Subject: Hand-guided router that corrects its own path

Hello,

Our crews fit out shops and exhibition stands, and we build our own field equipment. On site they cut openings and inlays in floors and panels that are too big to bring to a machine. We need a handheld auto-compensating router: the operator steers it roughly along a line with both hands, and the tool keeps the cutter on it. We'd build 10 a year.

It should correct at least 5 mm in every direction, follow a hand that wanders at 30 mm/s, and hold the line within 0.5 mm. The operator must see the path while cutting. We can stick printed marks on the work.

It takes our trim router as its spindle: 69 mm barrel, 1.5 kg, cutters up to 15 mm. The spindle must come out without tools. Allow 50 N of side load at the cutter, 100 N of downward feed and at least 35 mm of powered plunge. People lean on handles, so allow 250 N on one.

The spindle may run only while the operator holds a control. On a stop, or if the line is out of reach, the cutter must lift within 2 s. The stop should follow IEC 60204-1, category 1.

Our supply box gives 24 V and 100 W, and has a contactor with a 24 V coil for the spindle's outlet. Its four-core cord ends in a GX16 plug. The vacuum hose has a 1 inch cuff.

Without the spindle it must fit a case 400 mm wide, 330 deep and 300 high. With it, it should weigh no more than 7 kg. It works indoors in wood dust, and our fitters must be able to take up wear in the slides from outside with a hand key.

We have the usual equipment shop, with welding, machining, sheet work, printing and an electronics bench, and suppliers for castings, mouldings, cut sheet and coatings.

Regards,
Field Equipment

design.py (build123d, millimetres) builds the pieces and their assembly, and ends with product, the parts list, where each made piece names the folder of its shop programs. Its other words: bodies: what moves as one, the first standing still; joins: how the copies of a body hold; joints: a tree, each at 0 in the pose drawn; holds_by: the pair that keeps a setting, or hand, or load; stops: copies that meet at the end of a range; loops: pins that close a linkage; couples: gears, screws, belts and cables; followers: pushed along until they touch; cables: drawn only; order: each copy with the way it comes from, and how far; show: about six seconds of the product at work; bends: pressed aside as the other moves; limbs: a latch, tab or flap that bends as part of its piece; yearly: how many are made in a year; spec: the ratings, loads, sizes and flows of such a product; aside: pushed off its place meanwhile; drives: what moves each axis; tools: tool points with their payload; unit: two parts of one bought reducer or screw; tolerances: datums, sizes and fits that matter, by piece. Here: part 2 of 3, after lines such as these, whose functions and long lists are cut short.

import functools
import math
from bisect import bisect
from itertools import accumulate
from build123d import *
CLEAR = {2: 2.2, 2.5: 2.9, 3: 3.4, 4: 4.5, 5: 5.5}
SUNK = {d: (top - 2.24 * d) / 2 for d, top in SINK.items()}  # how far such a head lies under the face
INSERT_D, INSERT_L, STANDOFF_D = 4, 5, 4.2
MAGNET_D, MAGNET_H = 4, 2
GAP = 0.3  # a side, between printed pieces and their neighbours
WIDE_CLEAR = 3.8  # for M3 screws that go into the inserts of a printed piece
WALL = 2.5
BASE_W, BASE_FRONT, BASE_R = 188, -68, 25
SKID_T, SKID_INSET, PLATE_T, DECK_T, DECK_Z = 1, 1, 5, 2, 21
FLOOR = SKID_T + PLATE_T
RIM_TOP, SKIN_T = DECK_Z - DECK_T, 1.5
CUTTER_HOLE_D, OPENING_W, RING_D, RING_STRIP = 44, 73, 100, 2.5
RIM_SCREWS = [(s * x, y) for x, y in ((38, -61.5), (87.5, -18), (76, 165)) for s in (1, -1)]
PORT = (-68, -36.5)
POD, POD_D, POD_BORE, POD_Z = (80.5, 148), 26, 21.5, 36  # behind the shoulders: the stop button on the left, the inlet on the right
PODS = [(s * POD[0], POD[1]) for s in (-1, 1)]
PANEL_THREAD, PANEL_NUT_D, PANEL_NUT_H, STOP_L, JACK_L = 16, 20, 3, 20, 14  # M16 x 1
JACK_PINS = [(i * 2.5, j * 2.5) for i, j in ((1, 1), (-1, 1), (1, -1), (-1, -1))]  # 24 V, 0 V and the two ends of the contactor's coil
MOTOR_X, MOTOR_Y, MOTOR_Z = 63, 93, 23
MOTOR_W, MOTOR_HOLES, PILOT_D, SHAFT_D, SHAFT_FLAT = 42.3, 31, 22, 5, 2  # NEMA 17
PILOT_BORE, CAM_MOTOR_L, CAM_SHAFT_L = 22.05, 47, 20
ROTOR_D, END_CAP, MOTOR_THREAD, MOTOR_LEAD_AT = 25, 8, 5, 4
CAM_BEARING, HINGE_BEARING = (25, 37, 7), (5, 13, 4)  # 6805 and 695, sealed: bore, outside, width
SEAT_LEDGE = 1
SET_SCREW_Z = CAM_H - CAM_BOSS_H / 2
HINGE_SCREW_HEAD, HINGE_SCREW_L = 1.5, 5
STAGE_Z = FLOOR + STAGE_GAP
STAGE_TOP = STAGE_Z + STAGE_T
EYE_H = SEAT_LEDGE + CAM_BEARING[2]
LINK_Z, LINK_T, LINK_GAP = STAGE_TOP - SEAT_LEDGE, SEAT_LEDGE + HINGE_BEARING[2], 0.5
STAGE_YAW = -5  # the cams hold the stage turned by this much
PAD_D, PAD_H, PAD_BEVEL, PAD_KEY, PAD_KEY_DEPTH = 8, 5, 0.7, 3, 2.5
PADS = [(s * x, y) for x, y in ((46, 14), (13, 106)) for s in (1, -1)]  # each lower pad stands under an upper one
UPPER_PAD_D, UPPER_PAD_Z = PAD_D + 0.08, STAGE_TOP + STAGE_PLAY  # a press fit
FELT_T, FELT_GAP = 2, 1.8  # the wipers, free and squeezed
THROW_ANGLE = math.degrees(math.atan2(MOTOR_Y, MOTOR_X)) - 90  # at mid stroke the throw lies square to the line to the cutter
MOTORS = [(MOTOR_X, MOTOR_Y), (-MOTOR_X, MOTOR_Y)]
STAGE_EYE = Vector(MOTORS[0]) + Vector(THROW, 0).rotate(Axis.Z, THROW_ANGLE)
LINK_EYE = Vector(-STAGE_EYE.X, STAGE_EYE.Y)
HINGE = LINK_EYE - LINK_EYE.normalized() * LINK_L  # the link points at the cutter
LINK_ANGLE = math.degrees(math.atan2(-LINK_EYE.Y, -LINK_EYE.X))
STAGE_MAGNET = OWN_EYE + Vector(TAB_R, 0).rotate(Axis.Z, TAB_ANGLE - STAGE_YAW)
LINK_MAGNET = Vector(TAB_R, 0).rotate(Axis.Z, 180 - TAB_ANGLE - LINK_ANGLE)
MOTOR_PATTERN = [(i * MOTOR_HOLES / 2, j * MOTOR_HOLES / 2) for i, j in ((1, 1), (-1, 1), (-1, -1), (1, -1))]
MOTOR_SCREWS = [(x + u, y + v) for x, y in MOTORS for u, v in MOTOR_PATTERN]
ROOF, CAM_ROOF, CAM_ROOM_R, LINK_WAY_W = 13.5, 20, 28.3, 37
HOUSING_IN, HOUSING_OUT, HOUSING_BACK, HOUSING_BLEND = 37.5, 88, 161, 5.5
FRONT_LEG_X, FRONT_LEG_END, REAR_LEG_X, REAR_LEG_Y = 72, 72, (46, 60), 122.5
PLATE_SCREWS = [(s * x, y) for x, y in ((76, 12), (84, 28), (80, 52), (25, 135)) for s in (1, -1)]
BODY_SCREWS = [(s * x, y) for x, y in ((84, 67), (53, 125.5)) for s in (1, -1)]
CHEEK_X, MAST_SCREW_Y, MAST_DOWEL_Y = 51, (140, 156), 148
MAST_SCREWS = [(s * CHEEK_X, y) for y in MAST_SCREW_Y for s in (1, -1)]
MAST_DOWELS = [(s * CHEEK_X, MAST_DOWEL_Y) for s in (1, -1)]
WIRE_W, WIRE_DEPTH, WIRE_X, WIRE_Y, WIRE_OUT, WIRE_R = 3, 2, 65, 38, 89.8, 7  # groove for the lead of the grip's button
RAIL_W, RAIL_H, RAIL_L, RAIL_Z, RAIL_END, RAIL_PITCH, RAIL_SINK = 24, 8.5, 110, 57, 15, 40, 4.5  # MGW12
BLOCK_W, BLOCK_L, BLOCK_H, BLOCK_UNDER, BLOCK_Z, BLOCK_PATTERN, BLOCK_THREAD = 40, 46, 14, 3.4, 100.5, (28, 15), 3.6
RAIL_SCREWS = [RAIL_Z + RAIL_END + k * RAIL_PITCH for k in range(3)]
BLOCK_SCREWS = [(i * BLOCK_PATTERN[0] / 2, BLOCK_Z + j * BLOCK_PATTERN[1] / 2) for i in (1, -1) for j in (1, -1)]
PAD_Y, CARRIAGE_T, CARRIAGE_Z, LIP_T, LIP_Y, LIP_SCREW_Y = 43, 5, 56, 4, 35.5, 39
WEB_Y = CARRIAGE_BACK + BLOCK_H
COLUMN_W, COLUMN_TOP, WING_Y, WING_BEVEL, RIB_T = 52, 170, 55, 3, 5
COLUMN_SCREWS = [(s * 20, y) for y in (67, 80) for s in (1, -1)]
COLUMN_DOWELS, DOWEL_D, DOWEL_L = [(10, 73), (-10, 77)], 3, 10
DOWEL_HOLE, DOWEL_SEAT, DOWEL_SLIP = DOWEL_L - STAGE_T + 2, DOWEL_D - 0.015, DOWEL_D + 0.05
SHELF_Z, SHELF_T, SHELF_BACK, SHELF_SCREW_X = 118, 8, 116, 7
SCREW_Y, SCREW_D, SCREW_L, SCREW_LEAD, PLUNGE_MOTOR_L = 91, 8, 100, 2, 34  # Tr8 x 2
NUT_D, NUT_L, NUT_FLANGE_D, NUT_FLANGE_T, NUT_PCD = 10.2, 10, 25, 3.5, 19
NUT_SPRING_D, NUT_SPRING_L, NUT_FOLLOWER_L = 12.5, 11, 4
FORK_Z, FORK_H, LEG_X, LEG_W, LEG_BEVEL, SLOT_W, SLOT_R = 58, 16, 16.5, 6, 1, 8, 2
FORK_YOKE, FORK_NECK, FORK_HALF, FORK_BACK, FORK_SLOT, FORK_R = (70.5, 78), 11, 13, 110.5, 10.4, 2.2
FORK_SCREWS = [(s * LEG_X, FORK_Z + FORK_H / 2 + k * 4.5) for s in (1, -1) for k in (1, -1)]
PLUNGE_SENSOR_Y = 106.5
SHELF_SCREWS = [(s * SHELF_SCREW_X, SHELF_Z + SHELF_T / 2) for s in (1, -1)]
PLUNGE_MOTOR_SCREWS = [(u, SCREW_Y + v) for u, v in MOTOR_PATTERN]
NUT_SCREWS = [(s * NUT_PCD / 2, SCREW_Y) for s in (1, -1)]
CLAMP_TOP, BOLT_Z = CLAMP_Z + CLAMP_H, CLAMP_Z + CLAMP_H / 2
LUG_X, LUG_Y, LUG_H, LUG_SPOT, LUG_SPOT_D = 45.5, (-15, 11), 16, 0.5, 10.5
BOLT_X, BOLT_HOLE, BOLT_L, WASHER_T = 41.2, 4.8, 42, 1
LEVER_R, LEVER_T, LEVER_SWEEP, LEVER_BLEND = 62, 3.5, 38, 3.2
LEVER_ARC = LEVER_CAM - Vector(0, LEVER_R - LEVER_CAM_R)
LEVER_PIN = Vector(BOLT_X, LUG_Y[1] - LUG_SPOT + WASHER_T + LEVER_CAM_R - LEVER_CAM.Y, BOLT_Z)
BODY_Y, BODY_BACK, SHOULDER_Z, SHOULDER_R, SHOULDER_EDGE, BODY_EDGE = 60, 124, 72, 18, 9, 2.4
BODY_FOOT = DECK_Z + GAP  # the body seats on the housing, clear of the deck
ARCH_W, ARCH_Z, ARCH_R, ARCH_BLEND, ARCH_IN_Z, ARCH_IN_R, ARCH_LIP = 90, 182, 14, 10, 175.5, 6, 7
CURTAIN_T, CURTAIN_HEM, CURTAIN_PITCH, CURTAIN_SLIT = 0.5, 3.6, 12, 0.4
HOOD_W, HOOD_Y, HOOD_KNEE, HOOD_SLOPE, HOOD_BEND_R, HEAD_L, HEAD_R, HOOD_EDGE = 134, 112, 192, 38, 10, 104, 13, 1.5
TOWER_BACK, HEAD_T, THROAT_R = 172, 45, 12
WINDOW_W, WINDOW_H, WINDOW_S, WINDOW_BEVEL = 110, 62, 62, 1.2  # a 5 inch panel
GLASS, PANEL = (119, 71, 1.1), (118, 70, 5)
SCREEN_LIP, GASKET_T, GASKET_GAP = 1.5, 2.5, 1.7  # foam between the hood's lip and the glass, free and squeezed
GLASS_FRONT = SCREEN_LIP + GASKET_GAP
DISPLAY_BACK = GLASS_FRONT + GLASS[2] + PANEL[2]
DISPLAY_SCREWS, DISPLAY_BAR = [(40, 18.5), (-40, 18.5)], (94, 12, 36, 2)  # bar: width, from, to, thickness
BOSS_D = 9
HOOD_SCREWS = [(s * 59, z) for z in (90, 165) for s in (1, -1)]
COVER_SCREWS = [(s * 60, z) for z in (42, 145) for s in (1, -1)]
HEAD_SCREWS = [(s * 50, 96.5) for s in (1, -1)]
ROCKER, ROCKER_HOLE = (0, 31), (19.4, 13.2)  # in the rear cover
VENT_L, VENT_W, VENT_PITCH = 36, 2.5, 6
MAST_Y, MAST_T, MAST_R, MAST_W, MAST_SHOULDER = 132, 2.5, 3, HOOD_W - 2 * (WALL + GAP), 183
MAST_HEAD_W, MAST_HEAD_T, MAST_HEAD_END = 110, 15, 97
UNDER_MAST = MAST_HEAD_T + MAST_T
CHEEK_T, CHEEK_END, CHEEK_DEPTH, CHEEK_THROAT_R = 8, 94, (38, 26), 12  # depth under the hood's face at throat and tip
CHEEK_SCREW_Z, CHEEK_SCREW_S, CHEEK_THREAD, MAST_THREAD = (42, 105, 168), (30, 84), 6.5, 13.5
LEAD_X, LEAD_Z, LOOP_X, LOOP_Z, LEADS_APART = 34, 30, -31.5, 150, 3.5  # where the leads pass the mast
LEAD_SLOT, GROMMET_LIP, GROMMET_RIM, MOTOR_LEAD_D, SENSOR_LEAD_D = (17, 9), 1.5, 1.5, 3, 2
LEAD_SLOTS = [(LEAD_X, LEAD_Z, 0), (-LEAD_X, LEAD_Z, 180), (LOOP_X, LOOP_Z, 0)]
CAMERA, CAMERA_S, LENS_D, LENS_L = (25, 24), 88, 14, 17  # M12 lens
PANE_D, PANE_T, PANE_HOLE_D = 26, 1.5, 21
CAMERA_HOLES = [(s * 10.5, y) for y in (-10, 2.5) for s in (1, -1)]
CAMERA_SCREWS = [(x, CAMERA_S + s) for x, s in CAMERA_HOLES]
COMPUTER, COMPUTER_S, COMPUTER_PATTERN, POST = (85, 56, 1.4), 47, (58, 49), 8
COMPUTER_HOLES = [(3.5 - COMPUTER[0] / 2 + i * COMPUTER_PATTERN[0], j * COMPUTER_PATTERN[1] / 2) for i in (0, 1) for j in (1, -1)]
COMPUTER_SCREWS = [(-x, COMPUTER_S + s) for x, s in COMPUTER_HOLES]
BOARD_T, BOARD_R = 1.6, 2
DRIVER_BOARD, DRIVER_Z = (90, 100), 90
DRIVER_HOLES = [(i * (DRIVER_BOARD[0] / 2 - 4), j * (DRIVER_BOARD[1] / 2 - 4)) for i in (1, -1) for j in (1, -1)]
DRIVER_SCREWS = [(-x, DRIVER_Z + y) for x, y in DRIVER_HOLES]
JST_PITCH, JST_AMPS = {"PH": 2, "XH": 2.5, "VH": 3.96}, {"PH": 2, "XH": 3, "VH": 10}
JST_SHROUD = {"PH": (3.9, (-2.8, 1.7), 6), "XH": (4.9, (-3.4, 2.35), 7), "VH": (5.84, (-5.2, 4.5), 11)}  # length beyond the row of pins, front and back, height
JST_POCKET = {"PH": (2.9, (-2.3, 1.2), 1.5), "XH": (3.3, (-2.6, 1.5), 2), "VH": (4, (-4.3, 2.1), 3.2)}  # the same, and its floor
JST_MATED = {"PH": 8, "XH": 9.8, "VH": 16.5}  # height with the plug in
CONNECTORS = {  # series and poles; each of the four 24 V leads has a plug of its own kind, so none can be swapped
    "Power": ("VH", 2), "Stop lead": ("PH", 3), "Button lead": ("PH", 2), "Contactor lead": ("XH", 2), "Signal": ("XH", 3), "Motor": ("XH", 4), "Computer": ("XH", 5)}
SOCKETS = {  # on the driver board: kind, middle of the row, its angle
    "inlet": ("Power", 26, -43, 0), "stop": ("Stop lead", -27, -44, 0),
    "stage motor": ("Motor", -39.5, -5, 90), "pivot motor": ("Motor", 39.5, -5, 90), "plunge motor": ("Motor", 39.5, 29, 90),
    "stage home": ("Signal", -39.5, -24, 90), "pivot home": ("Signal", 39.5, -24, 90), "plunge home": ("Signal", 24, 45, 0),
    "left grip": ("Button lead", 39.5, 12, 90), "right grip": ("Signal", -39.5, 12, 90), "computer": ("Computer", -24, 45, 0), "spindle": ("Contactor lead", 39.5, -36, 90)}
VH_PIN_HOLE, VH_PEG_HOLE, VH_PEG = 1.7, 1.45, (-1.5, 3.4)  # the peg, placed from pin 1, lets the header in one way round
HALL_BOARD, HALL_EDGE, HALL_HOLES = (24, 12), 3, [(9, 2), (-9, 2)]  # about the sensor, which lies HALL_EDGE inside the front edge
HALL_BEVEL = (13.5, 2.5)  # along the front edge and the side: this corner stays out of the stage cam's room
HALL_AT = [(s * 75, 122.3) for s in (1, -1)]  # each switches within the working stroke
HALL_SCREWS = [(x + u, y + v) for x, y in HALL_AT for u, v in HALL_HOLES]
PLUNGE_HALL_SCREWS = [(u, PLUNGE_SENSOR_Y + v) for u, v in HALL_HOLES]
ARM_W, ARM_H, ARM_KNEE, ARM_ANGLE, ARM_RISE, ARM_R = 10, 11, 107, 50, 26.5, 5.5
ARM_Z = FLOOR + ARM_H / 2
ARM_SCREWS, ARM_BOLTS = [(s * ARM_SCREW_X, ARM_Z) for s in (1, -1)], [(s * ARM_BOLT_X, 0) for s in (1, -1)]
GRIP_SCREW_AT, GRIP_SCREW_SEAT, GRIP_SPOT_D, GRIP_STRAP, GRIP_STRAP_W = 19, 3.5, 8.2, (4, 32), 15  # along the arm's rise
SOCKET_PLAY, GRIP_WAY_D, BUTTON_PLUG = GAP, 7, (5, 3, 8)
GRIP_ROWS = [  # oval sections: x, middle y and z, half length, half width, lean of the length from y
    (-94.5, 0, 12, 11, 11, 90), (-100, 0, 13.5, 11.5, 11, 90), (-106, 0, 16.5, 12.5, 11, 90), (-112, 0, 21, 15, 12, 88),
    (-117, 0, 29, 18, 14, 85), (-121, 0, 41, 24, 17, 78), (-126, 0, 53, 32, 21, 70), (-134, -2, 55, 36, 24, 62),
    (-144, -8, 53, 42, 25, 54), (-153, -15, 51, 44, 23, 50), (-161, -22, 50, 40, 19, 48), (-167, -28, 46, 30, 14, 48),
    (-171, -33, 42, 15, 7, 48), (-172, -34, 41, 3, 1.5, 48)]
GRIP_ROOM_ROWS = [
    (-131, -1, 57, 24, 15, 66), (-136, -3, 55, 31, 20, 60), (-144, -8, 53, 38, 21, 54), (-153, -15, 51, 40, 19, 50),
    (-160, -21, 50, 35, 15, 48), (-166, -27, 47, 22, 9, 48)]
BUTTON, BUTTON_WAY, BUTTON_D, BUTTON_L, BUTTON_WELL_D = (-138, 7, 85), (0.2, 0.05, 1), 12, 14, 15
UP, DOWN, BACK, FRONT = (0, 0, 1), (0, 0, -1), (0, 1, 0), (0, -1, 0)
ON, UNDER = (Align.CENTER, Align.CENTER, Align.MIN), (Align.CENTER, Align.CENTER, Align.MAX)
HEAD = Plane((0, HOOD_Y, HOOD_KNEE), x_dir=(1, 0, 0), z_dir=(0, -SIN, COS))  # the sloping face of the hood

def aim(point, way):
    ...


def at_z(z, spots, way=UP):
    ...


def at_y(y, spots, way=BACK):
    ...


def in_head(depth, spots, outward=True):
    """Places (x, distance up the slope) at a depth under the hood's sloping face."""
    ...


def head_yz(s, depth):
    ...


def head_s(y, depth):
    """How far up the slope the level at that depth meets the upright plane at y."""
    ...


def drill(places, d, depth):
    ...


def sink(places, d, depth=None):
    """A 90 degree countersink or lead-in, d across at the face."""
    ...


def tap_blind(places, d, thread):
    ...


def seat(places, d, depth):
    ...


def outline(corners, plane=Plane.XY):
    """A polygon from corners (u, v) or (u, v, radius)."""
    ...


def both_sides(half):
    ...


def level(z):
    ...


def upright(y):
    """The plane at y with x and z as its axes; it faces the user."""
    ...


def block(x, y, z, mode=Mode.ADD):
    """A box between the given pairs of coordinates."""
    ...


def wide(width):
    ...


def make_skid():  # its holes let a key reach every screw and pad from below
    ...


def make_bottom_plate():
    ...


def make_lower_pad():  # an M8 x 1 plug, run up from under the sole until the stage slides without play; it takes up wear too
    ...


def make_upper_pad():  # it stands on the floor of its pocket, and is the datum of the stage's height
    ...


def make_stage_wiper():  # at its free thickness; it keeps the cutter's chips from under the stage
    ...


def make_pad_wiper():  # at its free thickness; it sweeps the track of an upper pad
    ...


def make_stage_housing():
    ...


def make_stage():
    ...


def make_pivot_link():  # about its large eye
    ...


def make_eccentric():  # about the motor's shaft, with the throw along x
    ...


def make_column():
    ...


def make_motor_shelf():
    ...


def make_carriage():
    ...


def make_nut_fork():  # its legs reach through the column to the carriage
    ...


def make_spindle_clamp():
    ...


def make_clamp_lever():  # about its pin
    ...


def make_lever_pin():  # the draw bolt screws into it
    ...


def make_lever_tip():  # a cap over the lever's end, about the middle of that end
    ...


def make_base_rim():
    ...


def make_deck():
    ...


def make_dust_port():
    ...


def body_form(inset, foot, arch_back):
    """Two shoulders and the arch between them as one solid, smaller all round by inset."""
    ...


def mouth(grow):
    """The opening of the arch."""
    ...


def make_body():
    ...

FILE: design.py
def make_dust_curtain():
    y, yaw = BODY_Y + ARCH_LIP + CURTAIN_T, math.radians(-STAGE_YAW)
    left, right = (y * math.tan(yaw) + s * (COLUMN_W / 2 + 0.1) / math.cos(yaw) for s in (-1, 1))
    with BuildPart() as curtain:
        extrude(outline(mouth(CURTAIN_HEM), upright(y)), CURTAIN_T)
        block((left, right), (BODY_Y, y), (BODY_FOOT, COLUMN_TOP + 0.1), Mode.SUBTRACT)
        for k in range(int((COLUMN_TOP - BODY_FOOT) // CURTAIN_PITCH)):
            top = COLUMN_TOP + 0.1 - k * CURTAIN_PITCH
            block(wide(OPENING_W), (BODY_Y, y), (top - CURTAIN_SLIT, top), Mode.SUBTRACT)
    return curtain.part


def tower_form(inset, back, depth, foot):
    """The hood as one solid, smaller at front, sides and top by inset; back and depth give its rear faces."""
    front = HOOD_Y + inset
    side = [(front, foot), (*head_yz(head_s(front, inset), inset), HOOD_BEND_R - inset), head_yz(HEAD_L - inset, inset), head_yz(HEAD_L - inset, depth),
            (*head_yz(head_s(back, depth), depth), THROAT_R + TOWER_BACK - back), (back, foot)]
    with BuildPart() as form:
        extrude(outline(side, Plane.YZ), HOOD_W / 2 - inset, both=True)
        fillet(form.edges().filter_by(Axis((0, 0, 0), HEAD.z_dir)), HEAD_R - inset)
    return form.part


def make_hood():
    back, depth, inner = TOWER_BACK - WALL, HEAD_T - WALL, HOOD_W / 2 - WALL
    with BuildPart() as hood:
        add(tower_form(0, back, depth, DECK_Z))
        facing = lambda e: e.center().Y < HOOD_Y + HOOD_BEND_R / 2 or abs(HEAD.to_local_coords(e.center()).Z) < 0.01
        fillet([e for e in hood.edges() if facing(e) and (abs(e.center().X) > 1 or e.center().Y > HOOD_Y + HEAD_L / 2)], HOOD_EDGE)
        add(tower_form(WALL, back + 5, depth + 5, DECK_Z - 1), mode=Mode.SUBTRACT)
        add(body_form(-GAP, DECK_Z - 1, HOOD_Y + WALL + 1), mode=Mode.SUBTRACT)
        # a shelf meets the mast, so the boards lie in a room of their own
        block(wide(2 * inner + 1), (HOOD_Y + 1, MAST_Y - GAP), (ARCH_Z + GAP, ARCH_Z + GAP + WALL))
        # the screen's window, with a bevelled edge
        for level_t, grow in ((0, WINDOW_BEVEL), (WINDOW_BEVEL, 0)):
            with BuildSketch(HEAD.offset(-level_t)):
                with Locations((0, WINDOW_S)):
                    RectangleRounded(WINDOW_W + 2 * grow, WINDOW_H + 2 * grow, 1.5 + grow)
        loft(mode=Mode.SUBTRACT)
        with BuildSketch(HEAD):
            with Locations((0, WINDOW_S)):
                RectangleRounded(WINDOW_W, WINDOW_H, 1.5)
        extrude(amount=-WALL, mode=Mode.SUBTRACT)
        with BuildSketch(HEAD.offset(-SCREEN_LIP)):
            with Locations((0, WINDOW_S)):
                RectangleRounded(*GLASS[:2], 1.5)
        extrude(amount=SCREEN_LIP - WALL, mode=Mode.SUBTRACT)
        # the display lies between two ribs, under a hook at its top edge and a bar at its foot
        with Locations(HEAD.location):
            for side in (1, -1):
                block((side * (GLASS[0] / 2 + GAP), side * (inner + 1)), (WINDOW_S - 25, WINDOW_S + 25), (1 - WALL, -WALL - 3))
            block(wide(60), (WINDOW_S + GLASS[1] / 2 + GAP, HEAD_L - 1), (1 - WALL, -DISPLAY_BACK))
            block(wide(60), (WINDOW_S + PANEL[1] / 2 - 2, HEAD_L - 1), (-DISPLAY_BACK, -DISPLAY_BACK - 2))
        bosses = [(in_head(DISPLAY_BACK, DISPLAY_SCREWS, False), DISPLAY_BACK - 1), (at_y(MAST_Y, HOOD_SCREWS), MAST_Y - HOOD_Y - 1),
                  (at_y(back, COVER_SCREWS), 10), (in_head(depth, HEAD_SCREWS, False), 10)]
        for places, length in bosses:
            with Locations(*places):
                Cylinder(BOSS_D / 2, length, align=UNDER)
        for x, z in COVER_SCREWS:
            block((x, math.copysign(inner + 1, x)), (back - 10, back), (z - BOSS_D / 2, z + BOSS_D / 2))
        with Locations(HEAD.location):
            for x, s in HEAD_SCREWS:
                block((x - BOSS_D / 2, x + BOSS_D / 2), (s, HEAD_L - 1), (-depth, 10 - depth))
        for places, _ in bosses:
            drill(places, INSERT_D, 7.2)
    return hood.part


def make_rear_cover():
    back, depth = TOWER_BACK - WALL, HEAD_T - WALL
    with BuildPart() as cover:
        add(tower_form(0, TOWER_BACK, HEAD_T, DECK_Z))
        behind = lambda p: p.Y > TOWER_BACK - 0.01 and HEAD.to_local_coords(p).Z < 0.01 - HEAD_T
        fillet([e for e in cover.edges() if behind(e @ 0.5) and (abs(e.center().X) > 1 or e.center().Y > HOOD_Y + HEAD_L)], HOOD_EDGE)
        ahead = [(back, 0), (*head_yz(head_s(back, depth), depth), THROAT_R + WALL), head_yz(2 * HEAD_L, depth), (0, 2 * HOOD_KNEE), (0, 0)]
        extrude(outline(ahead, Plane.YZ), HOOD_W, both=True, mode=Mode.SUBTRACT)
        # ribs that find the hood's side walls
        for side in (1, -1):
            rib = HOOD_W / 2 - WALL - GAP
            block((side * rib, side * (rib - 2)), (back - 4, back), (COVER_SCREWS[0][1] + 10, COVER_SCREWS[-1][1] - 10))
        drill(at_y(TOWER_BACK, COVER_SCREWS) + in_head(HEAD_T, HEAD_SCREWS, False), WIDE_CLEAR, WALL)
        drill(in_head(HEAD_T, [(0, CAMERA_S)], False), PANE_D + 2 * GAP, PANE_T)
        drill(in_head(HEAD_T, [(0, CAMERA_S)], False), PANE_HOLE_D, WALL)
        # air comes in low, rises past the drivers and leaves under the head
        with BuildSketch(upright(TOWER_BACK)):
            with Locations(ROCKER):
                Rectangle(*ROCKER_HOLE)
            with Locations((0, 72)):
                with GridLocations(VENT_L + 12, VENT_PITCH, 2, 7):
                    SlotOverall(VENT_L, VENT_W)
        extrude(amount=WALL, mode=Mode.SUBTRACT)
        with BuildSketch(HEAD.offset(-depth)):
            with Locations((0, CAMERA_S - 16)):
                with GridLocations(VENT_L + 32, VENT_PITCH, 2, 6):
                    SlotOverall(VENT_L - 10, VENT_W)
        extrude(amount=-WALL, mode=Mode.SUBTRACT)
    return cover.part


def make_camera_window():
    with BuildPart() as pane:
        Cylinder(PANE_D / 2, PANE_T, align=ON)
    return pane.part


def make_screen_gasket():  # at its free thickness; it keeps the dust out and takes up the play of the display
    with BuildPart() as gasket:
        with BuildSketch():
            RectangleRounded(GLASS[0] - 1, GLASS[1] - 1, 1)
            RectangleRounded(WINDOW_W + 1, WINDOW_H + 1, 2, mode=Mode.SUBTRACT)
        extrude(amount=GASKET_T)
    return gasket.part


def make_display_bar():
    width, start, end, thickness = DISPLAY_BAR
    with BuildPart() as bar:
        extrude(outline(both_sides([(width / 2, start, 3), (width / 2, end, 3)])), thickness)
        foot = WINDOW_S - GLASS[1] / 2 - GAP
        block(wide(width), (foot - thickness, foot), (thickness, thickness + PANEL[2] + GLASS[2]))  # the glass stands on this rib
        drill(at_z(thickness, DISPLAY_SCREWS), WIDE_CLEAR, thickness)
    return bar.part


def cheek_screws(xs, out=0):
    """The places of the screws that hold the mast on its cheeks, so far out from the cheeks' edges."""
    return (at_y(MAST_Y + MAST_T - out, [(x, z) for x in xs for z in CHEEK_SCREW_Z], FRONT)
            + in_head(UNDER_MAST - out, [(x, s) for x in xs for s in CHEEK_SCREW_S]))


def make_mast_cheek():  # two of them carry the mast, from the housing up to the camera
    front, (throat, tip) = MAST_Y + MAST_T, CHEEK_DEPTH
    side = [(front, RIM_TOP), (HOUSING_BACK, RIM_TOP), (*head_yz(head_s(HOUSING_BACK, throat), throat), CHEEK_THROAT_R), (*head_yz(CHEEK_END, tip), 3),
            (*head_yz(CHEEK_END, UNDER_MAST), 1), (*head_yz(head_s(front, UNDER_MAST), UNDER_MAST), 2 * MAST_R)]
    with BuildPart() as cheek:
        extrude(outline(side, Plane.YZ), CHEEK_T / 2, both=True)
        tap_blind(cheek_screws([0]), 3, CHEEK_THREAD)
        tap_blind(at_z(RIM_TOP, [(0, y) for y in MAST_SCREW_Y], DOWN), 4, MAST_THREAD)
        seat(at_z(RIM_TOP, [(0, MAST_DOWEL_Y)], DOWN), DOWEL_SLIP, DOWEL_HOLE)
    return cheek.part


def make_camera_mast():  # the boards and the camera hang on its back, behind the rear cover
    back, foot = MAST_Y + MAST_T, RIM_TOP + GAP
    with BuildPart() as mast:
        side = [(MAST_Y, foot), (*head_yz(head_s(MAST_Y, MAST_HEAD_T), MAST_HEAD_T), MAST_R + MAST_T), head_yz(MAST_HEAD_END, MAST_HEAD_T),
                head_yz(MAST_HEAD_END, UNDER_MAST), (*head_yz(head_s(back, UNDER_MAST), UNDER_MAST), MAST_R), (back, foot)]
        extrude(outline(side, Plane.YZ), MAST_HEAD_W / 2, both=True)
        block(wide(MAST_W), (MAST_Y, back), (foot, MAST_SHOULDER))
        drill(cheek_screws((CHEEK_X, -CHEEK_X), MAST_T), CLEAR[3], MAST_T)
        for d, spots in ((WIDE_CLEAR, HOOD_SCREWS), (STANDOFF_D, DRIVER_SCREWS)):
            drill(at_y(back, spots), d, MAST_T)
        drill(in_head(MAST_HEAD_T, COMPUTER_SCREWS + CAMERA_SCREWS), STANDOFF_D, MAST_T)
        with BuildSketch(upright(back)):
            with Locations(*[(x, z) for x, z, _ in LEAD_SLOTS]):
                SlotOverall(*LEAD_SLOT)
        extrude(amount=MAST_T, mode=Mode.SUBTRACT)
    return mast.part


# ================================================================ grip and arms
def on_arm(along, above):
    """x and z of a place on the rising part of the right arm: so far from the knee, so far above its middle line."""
    way = Vector(1, 0).rotate(Axis.Z, ARM_ANGLE)
    return ARM_KNEE + along * way.X - above * way.Y, ARM_Z + along * way.Y + above * way.X


def arm_edge(above, start, end):
    """Corners of the line that runs so far above the arm's middle line."""
    knee = ARM_KNEE - above * math.tan(math.radians(ARM_ANGLE / 2))
    return [(start, ARM_Z + above), (knee, ARM_Z + above, ARM_R + ARM_H / 2 - above), on_arm(end, above)]


def under_arm(side, depth):
    """The place of the grip's screw, so far under the arm's lower face."""
    x, z = on_arm(GRIP_SCREW_AT, -ARM_H / 2 - depth)
    return aim((side * x, 0, z), (side * math.sin(math.radians(ARM_ANGLE)), 0, -math.cos(math.radians(ARM_ANGLE))))


def make_grip_arm():
    with BuildPart() as arm:
        extrude(outline(arm_edge(ARM_H / 2, FRONT_LEG_X, ARM_RISE) + arm_edge(-ARM_H / 2, FRONT_LEG_X, ARM_RISE)[::-1], Plane.XZ), ARM_W / 2, both=True)
        groove = arm_edge(ARM_H / 2 + 1, FRONT_LEG_X - 1, ARM_RISE + 1) + arm_edge(ARM_H / 2 - WIRE_DEPTH, FRONT_LEG_X - 1, ARM_RISE + 1)[::-1]
        extrude(outline(groove, Plane.XZ), WIRE_W / 2, both=True, mode=Mode.SUBTRACT)
        drill(at_y(ARM_W / 2, ARM_SCREWS[:1]), CLEAR[4], ARM_W)
        drill(at_z(FLOOR, ARM_BOLTS[:1], DOWN), 5, ARM_H)
        drill([under_arm(1, 0)], 4, ARM_H)
    return arm.part


def even(rows, count):
    """Rows at even steps, on smooth curves that pass through the given ones and never overshoot them."""
    steps = [math.hypot(b[0] - a[0], b[3] - a[3]) for a, b in zip(rows, rows[1:])]
    rates = [[(v - u) / h for u, v in zip(a, b)] for a, b, h in zip(rows, rows[1:], steps)]
    slopes = [rates[0], *([2 * p * q / (p + q) if p * q > 0 else 0 for p, q in zip(a, b)] for a, b in zip(rates, rates[1:])), rates[-1]]
    run, out = [0, *accumulate(steps)], []
    for i in range(count):
        s = run[-1] * i / (count - 1)
        k = min(bisect(run, s), len(steps)) - 1
        t, h = (s - run[k]) / steps[k], steps[k]
        out.append([(1 + 2 * t) * (1 - t) ** 2 * a + t * (1 - t) ** 2 * h * p + t * t * (3 - 2 * t) * b + t * t * (t - 1) * h * q
                    for a, b, p, q in zip(rows[k], rows[k + 1], slopes[k], slopes[k + 1])])
    return out


@functools.cache
def oval_loft(rows, count):
    sections = []
    for x, y, z, length, width, lean in reversed(even(rows, count)):
        across = Plane((x, y, z), x_dir=Vector(0, -1, 0).rotate(Axis.X, lean), z_dir=(1, 0, 0))
        sections.append(Wire([Edge.make_ellipse(length + 0.01, width, across)]))
    return Solid.make_loft(sections)


def make_grip():  # the left one
    top = arm_edge(ARM_H / 2 + SOCKET_PLAY, BASE_W / 2 - 1, ARM_RISE)
    socket = top + [on_arm(ARM_RISE, -ARM_H / 2), on_arm(-14, -ARM_H / 2), (BASE_W / 2 - 1, -4)]
    x, z = on_arm(ARM_RISE, ARM_H / 2 - WIRE_DEPTH / 2)
    rise = (-math.cos(math.radians(ARM_ANGLE)), 0, math.sin(math.radians(ARM_ANGLE)))
    screw_seat = Plane(under_arm(-1, GRIP_SCREW_SEAT).position, x_dir=rise, z_dir=Plane(under_arm(-1, 0)).z_dir)
    with BuildPart() as grip:
        # a strap under the arm is the screw's seat
        with BuildSketch(screw_seat):
            with Locations((sum(GRIP_STRAP) / 2 - GRIP_SCREW_AT, 0)):
                SlotOverall(GRIP_STRAP[1] - GRIP_STRAP[0], GRIP_STRAP_W)
        extrude(amount=-2 * GRIP_SCREW_SEAT)
        fillet(grip.faces().sort_by(Axis(screw_seat.origin, screw_seat.z_dir))[-1].edges(), GRIP_SCREW_SEAT - 0.5)
        add(oval_loft(tuple(GRIP_ROWS), 20))
        add(oval_loft(tuple(GRIP_ROOM_ROWS), 8), mode=Mode.SUBTRACT)
        # it slides along the rise until it meets the arm's end, so the socket is open underneath
        extrude(outline([(-c[0], *c[1:]) for c in socket], Plane.XZ), ARM_W / 2 + SOCKET_PLAY, both=True, mode=Mode.SUBTRACT)
        with Locations(aim((-x, 0, z), rise)):
            Cylinder(GRIP_WAY_D / 2, 20, align=ON, mode=Mode.SUBTRACT)
        drill([under_arm(-1, GRIP_SCREW_SEAT)], CLEAR[4], GRIP_SCREW_SEAT + 1)
        drill([under_arm(-1, GRIP_SCREW_SEAT + 12)], GRIP_SPOT_D, 12)
        # the button stands in a well in the crown
        with Locations(aim(BUTTON, BUTTON_WAY)):
            Cylinder(BUTTON_WELL_D / 2 + 1, 5, align=UNDER)
            Cylinder(BUTTON_WELL_D / 2, 20, align=ON, mode=Mode.SUBTRACT)
            Cylinder(BUTTON_D / 2 + 0.2, 20, align=UNDER, mode=Mode.SUBTRACT)
            with Locations((0, 0, -WALL)):
                Cylinder(BUTTON_WELL_D / 2, BUTTON_L, align=UNDER, mode=Mode.SUBTRACT)
    return grip.part


def make_right_grip():
    return make_grip().mirror(Plane.YZ)


# ================================================================ boards
def make_driver_board():
    with BuildPart() as board:
        with BuildSketch():
            RectangleRounded(*DRIVER_BOARD, BOARD_R)
        extrude(amount=BOARD_T)
        drill(at_z(BOARD_T, DRIVER_HOLES), 3.2, BOARD_T)
        pins = [Vector(SOCKETS["inlet"][1:3]) + Vector(s * JST_PITCH["VH"] / 2, 0) for s in (-1, 1)]
        drill(at_z(BOARD_T, pins), VH_PIN_HOLE, BOARD_T)
        drill(at_z(BOARD_T, [pins[0] + Vector(VH_PEG)]), VH_PEG_HOLE, BOARD_T)
    return board.part


def make_home_sensor_board():
    (left, right), front, back = wide(HALL_BOARD[0]), -HALL_EDGE, HALL_BOARD[1] - HALL_EDGE
    bevel = [(left, front + HALL_BEVEL[1]), (left + HALL_BEVEL[0], front)]
    with BuildPart() as board:
        extrude(outline(bevel + [(right, front, BOARD_R), (right, back, BOARD_R), (left, back, BOARD_R)]), BOARD_T)
        drill(at_z(BOARD_T, HALL_HOLES), CLEAR[2], BOARD_T)
    return board.part


# ================================================================ bought parts
def key_socket(z, across, depth):
    with BuildSketch(level(z)) as sketch:
        RegularPolygon(across / 2, 6, major_radius=False)
    extrude(sketch.sketch, -depth, mode=Mode.SUBTRACT)


def make_screw(kind, d, length):
    """Socket screws: "cap" ISO 4762, "button" ISO 7380, "sunk" ISO 10642, "set" ISO 4026, and "rod"."""
    r, tip = d / 2, 0.12 * d
    head_r = {2: 1.9, 2.5: 2.25, 3: 2.75, 4: 3.5, 5: 4.25}[d]
    head = {"cap": [(r, 0), (head_r, 0), (head_r, 0.9 * d), (head_r - 0.08 * d, d), (0, d)],
            "button": [(r, 0), (0.95 * d, 0), (0.95 * d, 0.22 * d, 0.12 * d), (0.5 * d, 0.55 * d, 0.3 * d), (0, 0.55 * d)],
            "sunk": [(r, -0.62 * d), (1.12 * d, 0), (0, 0)], "set": [(r, 0), (0, 0)], "rod": [(r, 0), (0, 0)]}[kind]
    with BuildPart() as screw:
        revolve(outline([(0, -length), (r - tip, -length), (r, tip - length), *head], Plane.XZ), Axis.Z)
        if kind != "rod":
            key_socket(head[-1][1], {"cap": 0.78, "button": 0.66, "sunk": 0.66, "set": 0.5}[kind] * d, (0.35 if kind == "button" else 0.44) * d)
    return screw.part


def make_tube(d, bore, length, edge=0, align=ON):
    """Inserts, standoffs, washers, wipers, dowels, magnets and the rings of bearings."""
    with BuildPart() as tube:
        Cylinder(d / 2, length, align=align)
        if edge:
            chamfer(tube.edges().filter_by(GeomType.CIRCLE), edge)
        if bore:
            Cylinder(bore / 2, length, align=align, mode=Mode.SUBTRACT)
    return tube.part


def make_bearing_rings(bore, outside, width):
    split = bore + 0.32 * (outside - bore)
    with BuildPart() as inner:
        add(make_tube(split, bore, width))
        sink(at_z(width, [(0, 0)]) + at_z(0, [(0, 0)], DOWN), bore + 0.4, 0.2)
    return inner.part, make_tube(outside, split + 0.1, width, 0.3)


def make_nut(d, across, height, collar=0):
    with BuildPart() as nut:
        with BuildSketch():
            RegularPolygon(across / 2, 6, major_radius=False)
        extrude(amount=height)
        Cylinder(across / 2 - 0.2, height + collar, align=ON)
        Cylinder(d / 2, height + collar, align=ON, mode=Mode.SUBTRACT)
    return nut.part


def make_hinge_screw():  # its shoulder stands on z = 0
    d, _, width = HINGE_BEARING
    with BuildPart() as screw:
        revolve(outline([(0, -HINGE_SCREW_L), (1.6, -HINGE_SCREW_L), (2, 0.4 - HINGE_SCREW_L), (2, 0), (d / 2, 0), (d / 2, width), (3.7, width),
                         (3.7, width + HINGE_SCREW_HEAD, 0.4), (0, width + HINGE_SCREW_HEAD)], Plane.XZ), Axis.Z)
        key_socket(width + HINGE_SCREW_HEAD, 2.5, 2)
    return screw.part


def make_stepper_stator(length, shaft_d):  # its face lies on z = 0, the shaft points down, the lead leaves toward +y
    square = lambda cut: [(i * a, j * b) for i, j, turn in ((1, 1, 1), (-1, 1, -1), (-1, -1, 1), (1, -1, -1))
                          for a, b in ((MOTOR_W / 2, MOTOR_W / 2 - cut), (MOTOR_W / 2 - cut, MOTOR_W / 2))[::turn]]
    with BuildPart() as stator:
        extrude(outline(square(6)), length)
        for z in (0, length - END_CAP):
            extrude(outline(square(4), level(z)), END_CAP)
        Cylinder(PILOT_D / 2, 2, align=UNDER)
        block(wide(9), (0, MOTOR_W / 2 + 1.5), (length - MOTOR_LEAD_AT - 3, length - MOTOR_LEAD_AT + 3))
        drill(at_z(length - END_CAP, [(0, 0)]), ROTOR_D + 0.3, length - 2 * END_CAP)
        drill(at_z(-2, [(0, 0)], DOWN), shaft_d + 0.05, length)
        drill(at_z(0, MOTOR_PATTERN, DOWN), 3, MOTOR_THREAD)
        drill(at_z(length, MOTOR_PATTERN), 5.6, 1.5)
    return stator.part


def make_stepper_rotor(length, shaft_d, shaft_l, flat=None):
    with BuildPart() as rotor:
        with Locations((0, 0, -shaft_l)):
            Cylinder(shaft_d / 2, shaft_l + length - 2.5, align=ON)
        chamfer(rotor.edges().filter_by(GeomType.CIRCLE).sort_by(Axis.Z)[0], 0.5)
        with Locations((0, 0, length / 2)):
            Cylinder(ROTOR_D / 2, length - 2 * END_CAP - 0.1)
        if flat:
            block((flat, shaft_d), wide(shaft_d), (-shaft_l, -3), Mode.SUBTRACT)
    return rotor.part


def make_lead_nut():  # the flange bears on z = 0; under it a spring presses a second, keyed nut on the thread's other flank; all one solid
    spring_end = -NUT_FLANGE_T - NUT_SPRING_L
    with BuildPart() as nut:
        Cylinder(NUT_D / 2, NUT_L, align=ON)
        Cylinder(NUT_FLANGE_D / 2, NUT_FLANGE_T, align=UNDER)
        Cylinder(NUT_SPRING_D / 2 - 0.3, -spring_end, align=UNDER)
        with Locations((0, 0, spring_end)):
            Cylinder(NUT_SPRING_D / 2, NUT_FOLLOWER_L, align=UNDER)
        drill(at_z(NUT_L, [(0, 0)]), SCREW_D + 0.05, NUT_L - spring_end + NUT_FOLLOWER_L)
        drill(PolarLocations(NUT_PCD / 2, 4).locations, 3.5, NUT_FLANGE_T)
    return nut.part


def rail_section(z, grow=0):
    half, top = RAIL_W / 2 + grow, -RAIL_H - grow
    return outline(both_sides([(half, 0), (half, top + 3.6), (half - 1, top + 2.6), (half, top + 1.6), (half, top)]), level(z))


def make_rail():  # its back lies on y = 0
    with BuildPart() as rail:
        extrude(rail_section(RAIL_Z), RAIL_L)
        drill(at_y(-RAIL_H, [(0, z) for z in RAIL_SCREWS], FRONT), 8, RAIL_SINK)
        drill(at_y(-RAIL_H, [(0, z) for z in RAIL_SCREWS], FRONT), CLEAR[4], RAIL_H)
    return rail.part


def make_rail_block():
    with BuildPart() as slider:
        block(wide(BLOCK_W), (-BLOCK_H, -BLOCK_UNDER), (BLOCK_Z - 15.6, BLOCK_Z + 15.6))
        block(wide(BLOCK_W - 1), (0.4 - BLOCK_H, -BLOCK_UNDER), (BLOCK_Z - BLOCK_L / 2 + 1, BLOCK_Z + BLOCK_L / 2 - 1))
        for end in (1, -1):
            with Locations(*at_z(BLOCK_Z + end * (BLOCK_L / 2 - 1), [(s * 15.5, -8.5) for s in (1, -1)], (0, 0, end))):
                Cylinder(1.8, 1, align=ON)
        extrude(rail_section(RAIL_Z, 0.03), RAIL_L, mode=Mode.SUBTRACT)
        drill(at_y(-BLOCK_H, BLOCK_SCREWS, FRONT), 3, BLOCK_THREAD)
    return slider.part


def make_screen_glass():
    with BuildPart() as glass:
        Box(*GLASS, align=UNDER)
    return glass.part


def make_display():  # with its controller on the back
    with BuildPart() as display:
        Box(*PANEL, align=UNDER)
        block((-5, 40), (-12, 20), (-PANEL[2], -PANEL[2] - 2))
    return display.part


def make_computer():
    length, width, t = COMPUTER
    with BuildPart() as computer:
        with BuildSketch():
            RectangleRounded(length, width, 3)
        extrude(amount=t)
        block((-35.5, 15.5), (-width / 2 + 1, -width / 2 + 6), (t, t + 8.5))  # pin header
        block((-20, -5), (-7, 8), (t, t + 6))  # processor under its heat sink
        block((-40.5, -37), (-11, 11), (t, t + 5.5))  # display socket
        block((1, 4.5), (5, 27), (t, t + 5.5))  # camera socket
        for y, w, h, deep in ((-19, 14, 15.5, 17), (-1, 14, 15.5, 17), (17.7, 16, 13.5, 19)):  # USB and network
            block((length / 2 - deep, length / 2 + 1), (y - w / 2, y + w / 2), (t, t + h))
        drill(at_z(t, COMPUTER_HOLES), 2.75, t)
    return computer.part


def make_camera():  # it looks along its z
    with BuildPart() as camera:
        with BuildSketch():
            RectangleRounded(*CAMERA, 2)
        extrude(amount=BOARD_T)
        Box(LENS_D + 1, LENS_D + 1, BOARD_T + 5, align=ON)
        Cylinder(LENS_D / 2, BOARD_T + LENS_L, align=ON)
        block(wide(16), (-CAMERA[1] / 2, 4 - CAMERA[1] / 2), (-2.5, 0))  # socket of the flat cable
        sink(at_z(BOARD_T + LENS_L, [(0, 0)]), LENS_D - 3, 1.5)
        drill(at_z(BOARD_T, CAMERA_HOLES), 2.7, BOARD_T)
    return camera.part


def make_socket(series, poles):  # a shrouded JST header, about the middle of its row of pins
    row, (length, depth, height), (pocket_l, pocket_y, floor) = (poles - 1) * JST_PITCH[series], JST_SHROUD[series], JST_POCKET[series]
    with BuildPart() as socket:
        block(wide(row + length), depth, (0, height))
        block(wide(row + pocket_l), pocket_y, (floor, height), Mode.SUBTRACT)
        block((-row / 2 - 0.6, -row / 2 + 0.6), (0, depth[1]), (floor + 1, height), Mode.SUBTRACT)
    return socket.part


def make_plug(series, poles):
    row, (length, depth, _), (pocket_l, pocket_y, floor), top = (poles - 1) * JST_PITCH[series], JST_SHROUD[series], JST_POCKET[series], JST_MATED[series]
    with BuildPart() as plug:
        block(wide(row + pocket_l + 0.04), pocket_y, (floor, top))
        block(wide(row + length - 0.1), pocket_y, (top - 1, top))
        block((-row / 2 - 0.5, -row / 2 + 0.5), (0, depth[1] - 0.15), (floor + 1.5, top - 1))
    return plug.part

def make_grommet():  # its neck starts at z = 0; it has a close bore for each of two leads, whose slits are left out
    with BuildPart() as grommet:
        with BuildSketch():
            SlotOverall(*LEAD_SLOT)
        extrude(amount=MAST_T)
        with BuildSketch(level(-GROMMET_LIP), level(MAST_T)):
            SlotOverall(*(size + 2 * GROMMET_RIM for size in LEAD_SLOT))
        extrude(amount=GROMMET_LIP)
        for x, d in ((-LEADS_APART, MOTOR_LEAD_D), (LEADS_APART, SENSOR_LEAD_D)):
            drill(at_z(MAST_T + GROMMET_LIP, [(x, 0)]), d, MAST_T + 2 * GROMMET_LIP)
    return grommet.part


def make_jack():  # GX16: the cord's plug screws onto its collar
    r = PANEL_THREAD / 2
    with BuildPart() as jack:
        revolve(outline([(0, -9), (r, -9), (r, 0), (r + 1.5, 0), (r + 1.5, 2), (r, 2), (r, 8), (r - 1.5, 8), (r - 1.5, 0), (0, 0)], Plane.XZ), Axis.Z)
        with Locations(*at_z(-JACK_L, JACK_PINS)):
            Cylinder(1, JACK_L + 6, align=ON)
    return jack.part


def make_ring_nut():  # slotted for a tube key
    with BuildPart() as nut:
        add(make_tube(PANEL_NUT_D, PANEL_THREAD, PANEL_NUT_H))
        Box(PANEL_NUT_D, 2, 1, align=ON, mode=Mode.SUBTRACT)
    return nut.part


def make_rocker():
    with BuildPart() as rocker:
        Box(19, 12.7, 11, align=UNDER)
        Box(21, 15, 2, align=ON)
        extrude(outline([(-8.3, 2), (8.3, 2), (8.3, 5), (0, 3.1), (-8.3, 3)], Plane.XZ), 5, both=True)
        for x in (3.5, -3.5):
            block((x - 0.4, x + 0.4), wide(4.8), (-17, -11))
        extrude(outline(both_sides([(10, -WALL), (9.5, -8)]), Plane.XZ), 4, both=True)  # spring catches
    return rocker.part


def make_stop_button():
    r = PANEL_THREAD / 2
    with BuildPart() as button:
        revolve(outline([(0, -STOP_L), (r - 1, -STOP_L), (r - 1, -9), (r, -9), (r, 0), (r + 2, 0), (r + 2, 4), (r - 2, 4), (r - 2, 8), (12, 8), (12, 16, 4), (0, 17)], Plane.XZ), Axis.Z)
    return button.part


def make_grip_button():
    r = BUTTON_D / 2
    with BuildPart() as button:
        revolve(outline([(0, -BUTTON_L), (r - 1.5, -BUTTON_L), (r, -9), (r, 0), (r + 1, 0), (r + 1, 1), (r - 1, 1), (r - 1, 1.6, 0.4), (0, 1.6)], Plane.XZ), Axis.Z)
        extrude(outline(both_sides([(r + 0.6, -WALL), (r - 0.5, -8)]), Plane.XZ), 1.5, both=True)  # spring catches
        with Locations((0, 0, -BUTTON_L)):
            Box(*BUTTON_PLUG, mode=Mode.SUBTRACT)
    return button.part


def make_button_plug():  # small enough to pass the grip's wire way
    with BuildPart() as plug:
        Box(BUTTON_PLUG[0] + 0.04, *BUTTON_PLUG[1:])
    return plug.part


# ================================================================ places
STAGE = Rot(0, 0, STAGE_YAW)
LINK = Location((LINK_EYE.X, LINK_EYE.Y, LINK_Z), LINK_ANGLE)
LEVER = STAGE * Pos(LEVER_PIN)
TIP = LEVER * Pos(LEVER_ARC) * Rot(0, 0, -LEVER_SWEEP) * Pos(0, LEVER_R - LEVER_T / 2) * Rot(0, 0, 3)
THROWS = [Location((*MOTORS[0], 0), THROW_ANGLE), Location((*MOTORS[1], 0), 180 - THROW_ANGLE)]
ECCENTRICS = [THROWS[0] * Pos(0, 0, STAGE_Z + SEAT_LEDGE), THROWS[1] * Pos(0, 0, LINK_Z + EYE_H) * Rot(180, 0, 0)]  # the left one has its boss down
CAM_BEARINGS = [Pos(STAGE_EYE.X, STAGE_EYE.Y, STAGE_Z + SEAT_LEDGE), LINK * Pos(0, 0, SEAT_LEDGE)]
AT_HINGE = Pos(HINGE.X, HINGE.Y, STAGE_TOP)
PLUNGE_MOTOR = STAGE * Location((0, SCREW_Y, SHELF_Z + SHELF_T), 90)
BOARD = Plane((0, MAST_Y + POST, DRIVER_Z), x_dir=(-1, 0, 0), z_dir=BACK).location
PLUNGE_HALL = STAGE * Pos(0, PLUNGE_SENSOR_Y, SHELF_Z) * Rot(0, 180, 0)
COMPUTER_AT = HEAD.location * Pos(0, COMPUTER_S, -MAST_HEAD_T - POST) * Rot(0, 180, 0)
CAMERA_AT = HEAD.location * Pos(0, CAMERA_S, -MAST_HEAD_T - POST) * Rot(0, 180, 0)
DISPLAY_AT = HEAD.location * Pos(0, WINDOW_S, -GLASS_FRONT - GLASS[2])
ROCKER_AT = Plane((ROCKER[0], TOWER_BACK, ROCKER[1]), x_dir=(1, 0, 0), z_dir=BACK).location
STOP_AT, JACK_AT = (Pos(x, y, POD_Z) for x, y in PODS)
BUTTON_AT = aim(BUTTON, BUTTON_WAY)
RETRACT_WAY = (-BUTTON_WAY[0], *BUTTON_WAY[1:])
RETRACT_AT = aim((-BUTTON[0], *BUTTON[1:]), RETRACT_WAY)  # the right grip's button
CAM_MOTORS = [Location((x, y, MOTOR_Z), turn) for (x, y), turn in zip(MOTORS, (90, -90))]  # their leads leave toward the middle
SOCKET_AT = {name: BOARD * Location((x, y, BOARD_T), turn) for name, (_, x, y, turn) in SOCKETS.items()}
of_kind = lambda kind: [SOCKET_AT[name] for name in SOCKETS if SOCKETS[name][0] == kind]
GROMMETS = [upright(MAST_Y + MAST_T).location * Location((x, z), turn) for x, z, turn in LEAD_SLOTS]
staged = lambda places: [STAGE * place for place in places]

if __name__ == "__main__":
    screw = functools.cache(make_screw)
    insert = make_tube(INSERT_D, 3, INSERT_L, align=UNDER)
    magnet, ring_nut, cheek = make_tube(MAGNET_D, 0, MAGNET_H, 0.15), make_ring_nut(), make_mast_cheek()
    cam_inner, cam_outer = make_bearing_rings(*CAM_BEARING)
    hinge_inner, hinge_outer = make_bearing_rings(*HINGE_BEARING)
    stator, rotor = make_stepper_stator(CAM_MOTOR_L, SHAFT_D), make_stepper_rotor(CAM_MOTOR_L, SHAFT_D, CAM_SHAFT_L, SHAFT_FLAT)
    lower_pad, upper_pad, pad_wiper = make_lower_pad(), make_upper_pad(), make_pad_wiper()
    eccentric, arm, hall = make_eccentric(), make_grip_arm(), make_home_sensor_board()
    dowel, board_post, grommet = make_tube(DOWEL_D, 0, DOWEL_L, 0.3), make_tube(STANDOFF_D, 3, POST), make_grommet()
    head_post, button_plug = make_tube(STANDOFF_D, 2.5, POST), make_button_plug()
    sockets, plugs = ({kind: make(*size) for kind, size in CONNECTORS.items()} for make in (make_socket, make_plug))
    assembly = Compound(children=[
        Location() * make_stage_housing(),  # Stage housing-1
        Location() * make_bottom_plate(),  # Bottom plate-1
        Location() * make_skid(),  # Skid-1
        *[p * lower_pad for p in at_z(STAGE_Z - PAD_H, PADS)],  # Lower pad
        *[p * upper_pad for p in at_z(UPPER_PAD_Z, PADS)],  # Upper pad
        *[p * pad_wiper for p in at_z(STAGE_TOP + FELT_GAP - FELT_T, PADS)],  # Pad wiper
        *[p * screw("sunk", 3, 12) for p in at_z(SKID_T + SUNK[3], PLATE_SCREWS, DOWN)],  # Plate screw
        *[p * screw("sunk", 3, 12) for p in at_z(SKID_T + SUNK[3], RIM_SCREWS, DOWN)],  # Rim screw
        *[p * stator for p in CAM_MOTORS],  # Cam motor stator
        *[p * Pos(0, 0, MOTOR_Z) * rotor for p in THROWS],  # Cam motor rotor
        *[p * screw("sunk", 3, 6) for p in at_z(CAM_ROOF + SUNK[3], MOTOR_SCREWS, DOWN)],  # Cam motor screw
        *[p * eccentric for p in ECCENTRICS],  # Eccentric
        *[p * aim((SHAFT_FLAT + 4, 0, SET_SCREW_Z), (1, 0, 0)) * screw("set", 3, 4) for p in ECCENTRICS],  # Set screw
        *[p * cam_inner for p in CAM_BEARINGS],  # Cam bearing inner ring
        *[p * cam_outer for p in CAM_BEARINGS],  # Cam bearing outer ring
        STAGE * make_stage(),  # Stage-1
        STAGE * Pos(0, 0, FLOOR + FELT_GAP - FELT_T) * make_stage_wiper(),  # Stage wiper-1
        LINK * make_pivot_link(),  # Pivot link-1
        AT_HINGE * hinge_inner,  # Hinge bearing inner ring-1
        AT_HINGE * hinge_outer,  # Hinge bearing outer ring-1
        *[p * hinge_inner for p in at_z(FLOOR - HINGE_BEARING[2], MOTORS)],  # Shaft bearing inner ring
        *[p * hinge_outer for p in at_z(FLOOR - HINGE_BEARING[2], MOTORS)],  # Shaft bearing outer ring
        AT_HINGE * make_hinge_screw(),  # Hinge shoulder screw-1
        STAGE * at_z(LINK_Z, [STAGE_MAGNET])[0] * magnet,  # Home magnet-1
        LINK * at_z(0, [LINK_MAGNET])[0] * magnet,  # Home magnet-2
        STAGE * Pos(0, PLUNGE_SENSOR_Y, FORK_Z + FORK_H - MAGNET_H) * magnet,  # Home magnet-3
        *[p * hall for p in [Pos(x, y, FLOOR) for x, y in HALL_AT] + [PLUNGE_HALL]],  # Home sensor board
        *[p * screw("cap", 2, 4) for p in at_z(FLOOR + BOARD_T, HALL_SCREWS) + staged(at_z(SHELF_Z - BOARD_T, PLUNGE_HALL_SCREWS, DOWN))],  # Sensor screw
        STAGE * make_column(),  # Column-1
        *[p * dowel for p in staged(at_z(STAGE_Z + 0.5, COLUMN_DOWELS))],  # Column dowel
        *[p * screw("sunk", 4, 16) for p in staged(at_z(STAGE_Z + SUNK[4], COLUMN_SCREWS, DOWN))],  # Column screw
        STAGE * Pos(0, WEB_Y) * make_rail(),  # Plunge rail-1
        STAGE * Pos(0, WEB_Y) * make_rail_block(),  # Rail block-1
        *[p * screw("cap", 4, 10) for p in staged(at_y(WEB_Y - RAIL_H + RAIL_SINK, [(0, z) for z in RAIL_SCREWS], FRONT))],  # Rail screw
        STAGE * make_motor_shelf(),  # Motor shelf-1
        *[p * screw("sunk", 4, 14) for p in staged(at_y(WEB_Y + SUNK[4], SHELF_SCREWS, FRONT))],  # Shelf screw
        PLUNGE_MOTOR * make_stepper_stator(PLUNGE_MOTOR_L, SCREW_D),  # Plunge motor stator-1
        PLUNGE_MOTOR * make_stepper_rotor(PLUNGE_MOTOR_L, SCREW_D, SCREW_L),  # Lead screw rotor-1
        *[p * screw("cap", 3, 12) for p in staged(at_z(SHELF_Z, PLUNGE_MOTOR_SCREWS, DOWN))],  # Plunge motor screw
        STAGE * Pos(0, SCREW_Y, FORK_Z) * make_lead_nut(),  # Lead nut-1
        *[p * screw("cap", 3, 10) for p in staged(at_z(FORK_Z - NUT_FLANGE_T, NUT_SCREWS, DOWN))],  # Nut screw
        STAGE * make_nut_fork(),  # Nut fork-1
        STAGE * make_carriage(),  # Carriage-1
        *[p * screw("sunk", 3, 8) for p in staged(at_y(PAD_Y + SUNK[3], BLOCK_SCREWS, FRONT))],  # Block screw
        STAGE * make_spindle_clamp(),  # Spindle clamp-1
        *[p * screw("cap", 3, 40) for p in staged(at_y(FORK_YOKE[1], FORK_SCREWS))],  # Clamp screw
        STAGE * Pos(0, LIP_SCREW_Y, CLAMP_TOP + LIP_T) * screw("cap", 3, 10),  # Lip screw-1
        LEVER * make_clamp_lever(),  # Clamp lever-1
        TIP * make_lever_tip(),  # Lever tip-1
        LEVER * make_lever_pin(),  # Lever pin-1
        LEVER * aim((0, 2, 0), BACK) * screw("rod", 4, BOLT_L),  # Draw bolt-1
        STAGE * aim((BOLT_X, LUG_Y[1] - LUG_SPOT, BOLT_Z), BACK) * make_tube(10, 5.3, WASHER_T),  # Cam washer-1
        STAGE * Plane((BOLT_X, LUG_Y[0], BOLT_Z), x_dir=UP, z_dir=FRONT).location * make_nut(4, 7, 3.2, 1.8),  # Draw nut-1
        Location() * make_base_rim(),  # Base rim-1
        *[p * insert for p in at_z(FLOOR, RIM_SCREWS, DOWN)],  # Rim insert
        Location() * make_deck(),  # Deck-1
        Pos(*PORT, DECK_Z) * make_dust_port(),  # Dust port-1
        Location() * make_body(),  # Body-1
        Location() * make_dust_curtain(),  # Dust curtain-1
        *[p * insert for p in at_z(MOTOR_Z, BODY_SCREWS, DOWN)],  # Body insert
        *[p * screw("sunk", 3, 30) for p in at_z(SKID_T + SUNK[3], BODY_SCREWS, DOWN)],  # Body screw
        *[Rot(0, 0, turn) * arm for turn in (0, 180)],  # Grip arm
        *[p * screw("cap", 4, 20) for p in at_y(-ARM_W / 2, ARM_SCREWS, FRONT)],  # Arm screw
        *[p * screw("sunk", 5, 12) for p in at_z(SKID_T + SUNK[5], ARM_BOLTS, DOWN)],  # Arm bolt
        Location() * make_grip(),  # Grip-1
        Location() * make_right_grip(),  # Right grip-1
        *[under_arm(side, GRIP_SCREW_SEAT) * screw("button", 4, 12) for side in (-1, 1)],  # Grip screw
        BUTTON_AT * make_grip_button(),  # Cut button-1
        RETRACT_AT * make_grip_button(),  # Retract button-1
        *[p * Pos(0, 0, -BUTTON_L) * button_plug for p in (BUTTON_AT, RETRACT_AT)],  # Button plug
        Location() * make_camera_mast(),  # Camera mast-1
        *[Pos(x, 0, 0) * cheek for x in (CHEEK_X, -CHEEK_X)],  # Mast cheek
        *[p * screw("button", 3, 8) for x in (CHEEK_X, -CHEEK_X) for p in cheek_screws([x], MAST_T)],  # Cheek screw
        *[p * dowel for p in at_z(RIM_TOP - DOWEL_L / 2 - 1, MAST_DOWELS)],  # Mast dowel
        *[p * dowel for p in at_z(SKID_T + 1, MAST_DOWELS)],  # Sole dowel
        *[p * screw("sunk", 4, 30) for p in at_z(SKID_T + SUNK[4], MAST_SCREWS, DOWN)],  # Mast screw
        *[p * grommet for p in GROMMETS],  # Strain relief grommet
        *[p * board_post for p in at_y(MAST_Y, DRIVER_SCREWS)],  # Board standoff
        *[p * head_post for p in in_head(MAST_HEAD_T, COMPUTER_SCREWS, False)],  # Computer standoff
        *[p * head_post for p in in_head(MAST_HEAD_T, CAMERA_SCREWS, False)],  # Camera standoff
        BOARD * make_driver_board(),  # Driver board-1
        *[p * screw("button", 3, 8) for p in at_y(MAST_Y + POST + BOARD_T, DRIVER_SCREWS)],  # Board screw
        SOCKET_AT["inlet"] * sockets["Power"],  # Power socket-1
        SOCKET_AT["stop"] * sockets["Stop lead"],  # Stop lead socket-1
        SOCKET_AT["left grip"] * sockets["Button lead"],  # Button lead socket-1
        SOCKET_AT["spindle"] * sockets["Contactor lead"],  # Contactor lead socket-1
        *[p * sockets["Signal"] for p in of_kind("Signal")],  # Signal socket
        *[p * sockets["Motor"] for p in of_kind("Motor")],  # Motor socket
        SOCKET_AT["computer"] * sockets["Computer"],  # Computer socket-1
        SOCKET_AT["inlet"] * plugs["Power"],  # Power plug-1
        SOCKET_AT["stop"] * plugs["Stop lead"],  # Stop lead plug-1
        SOCKET_AT["left grip"] * plugs["Button lead"],  # Button lead plug-1
        SOCKET_AT["spindle"] * plugs["Contactor lead"],  # Contactor lead plug-1
        *[p * plugs["Signal"] for p in of_kind("Signal")],  # Signal plug
        *[p * plugs["Motor"] for p in of_kind("Motor")],  # Motor plug
        SOCKET_AT["computer"] * plugs["Computer"],  # Computer plug-1
        COMPUTER_AT * make_computer(),  # Computer-1
        *[p * screw("cap", 2.5, 6) for p in in_head(MAST_HEAD_T + POST + COMPUTER[2], COMPUTER_SCREWS, False)],  # Computer screw
        CAMERA_AT * make_camera(),  # Camera-1
        *[p * screw("cap", 2.5, 6) for p in in_head(MAST_HEAD_T + POST + BOARD_T, CAMERA_SCREWS, False)],  # Camera screw
        Location() * make_hood(),  # Hood-1
        *[p * insert for p in at_y(MAST_Y, HOOD_SCREWS) + at_y(TOWER_BACK - WALL, COVER_SCREWS)],  # Hood insert
        *[p * insert for p in in_head(HEAD_T - WALL, HEAD_SCREWS, False) + in_head(DISPLAY_BACK, DISPLAY_SCREWS, False)],  # Head insert
        *[p * screw("button", 3, 8) for p in at_y(MAST_Y + MAST_T, HOOD_SCREWS)],  # Hood screw
        HEAD.location * Pos(0, WINDOW_S, -GLASS_FRONT) * make_screen_gasket(),  # Screen gasket-1
        HEAD.location * Pos(0, WINDOW_S, -GLASS_FRONT) * make_screen_glass(),  # Screen window-1
        DISPLAY_AT * make_display(),  # Display-1
        HEAD.location * Pos(0, 0, -DISPLAY_BACK - DISPLAY_BAR[3]) * make_display_bar(),  # Display bar-1
        *[p * screw("button", 3, 8) for p in in_head(DISPLAY_BACK + DISPLAY_BAR[3], DISPLAY_SCREWS, False)],  # Display screw
        Location() * make_rear_cover(),  # Rear cover-1
        *[p * screw("button", 3, 8) for p in at_y(TOWER_BACK, COVER_SCREWS) + in_head(HEAD_T, HEAD_SCREWS, False)],  # Cover screw
        HEAD.location * Pos(0, CAMERA_S, -HEAD_T) * make_camera_window(),  # Camera window-1
        JACK_AT * make_jack(),  # Power jack-1
        JACK_AT * Pos(0, 0, -WALL - PANEL_NUT_H) * ring_nut,  # Jack nut-1
        ROCKER_AT * make_rocker(),  # Power switch-1
        STOP_AT * make_stop_button(),  # Stop button-1
        STOP_AT * Pos(0, 0, -WALL - PANEL_NUT_H) * ring_nut,  # Stop button nut-1
    ])


# ================================================================ product
def copies(name, last, first=1):
    return [f"{name}-{k}" for k in range(first, last + 1)]


def xyz(place, x=0, y=0, z=0):
    return [round(v, 3) for v in (place * Pos(x, y, z)).position]
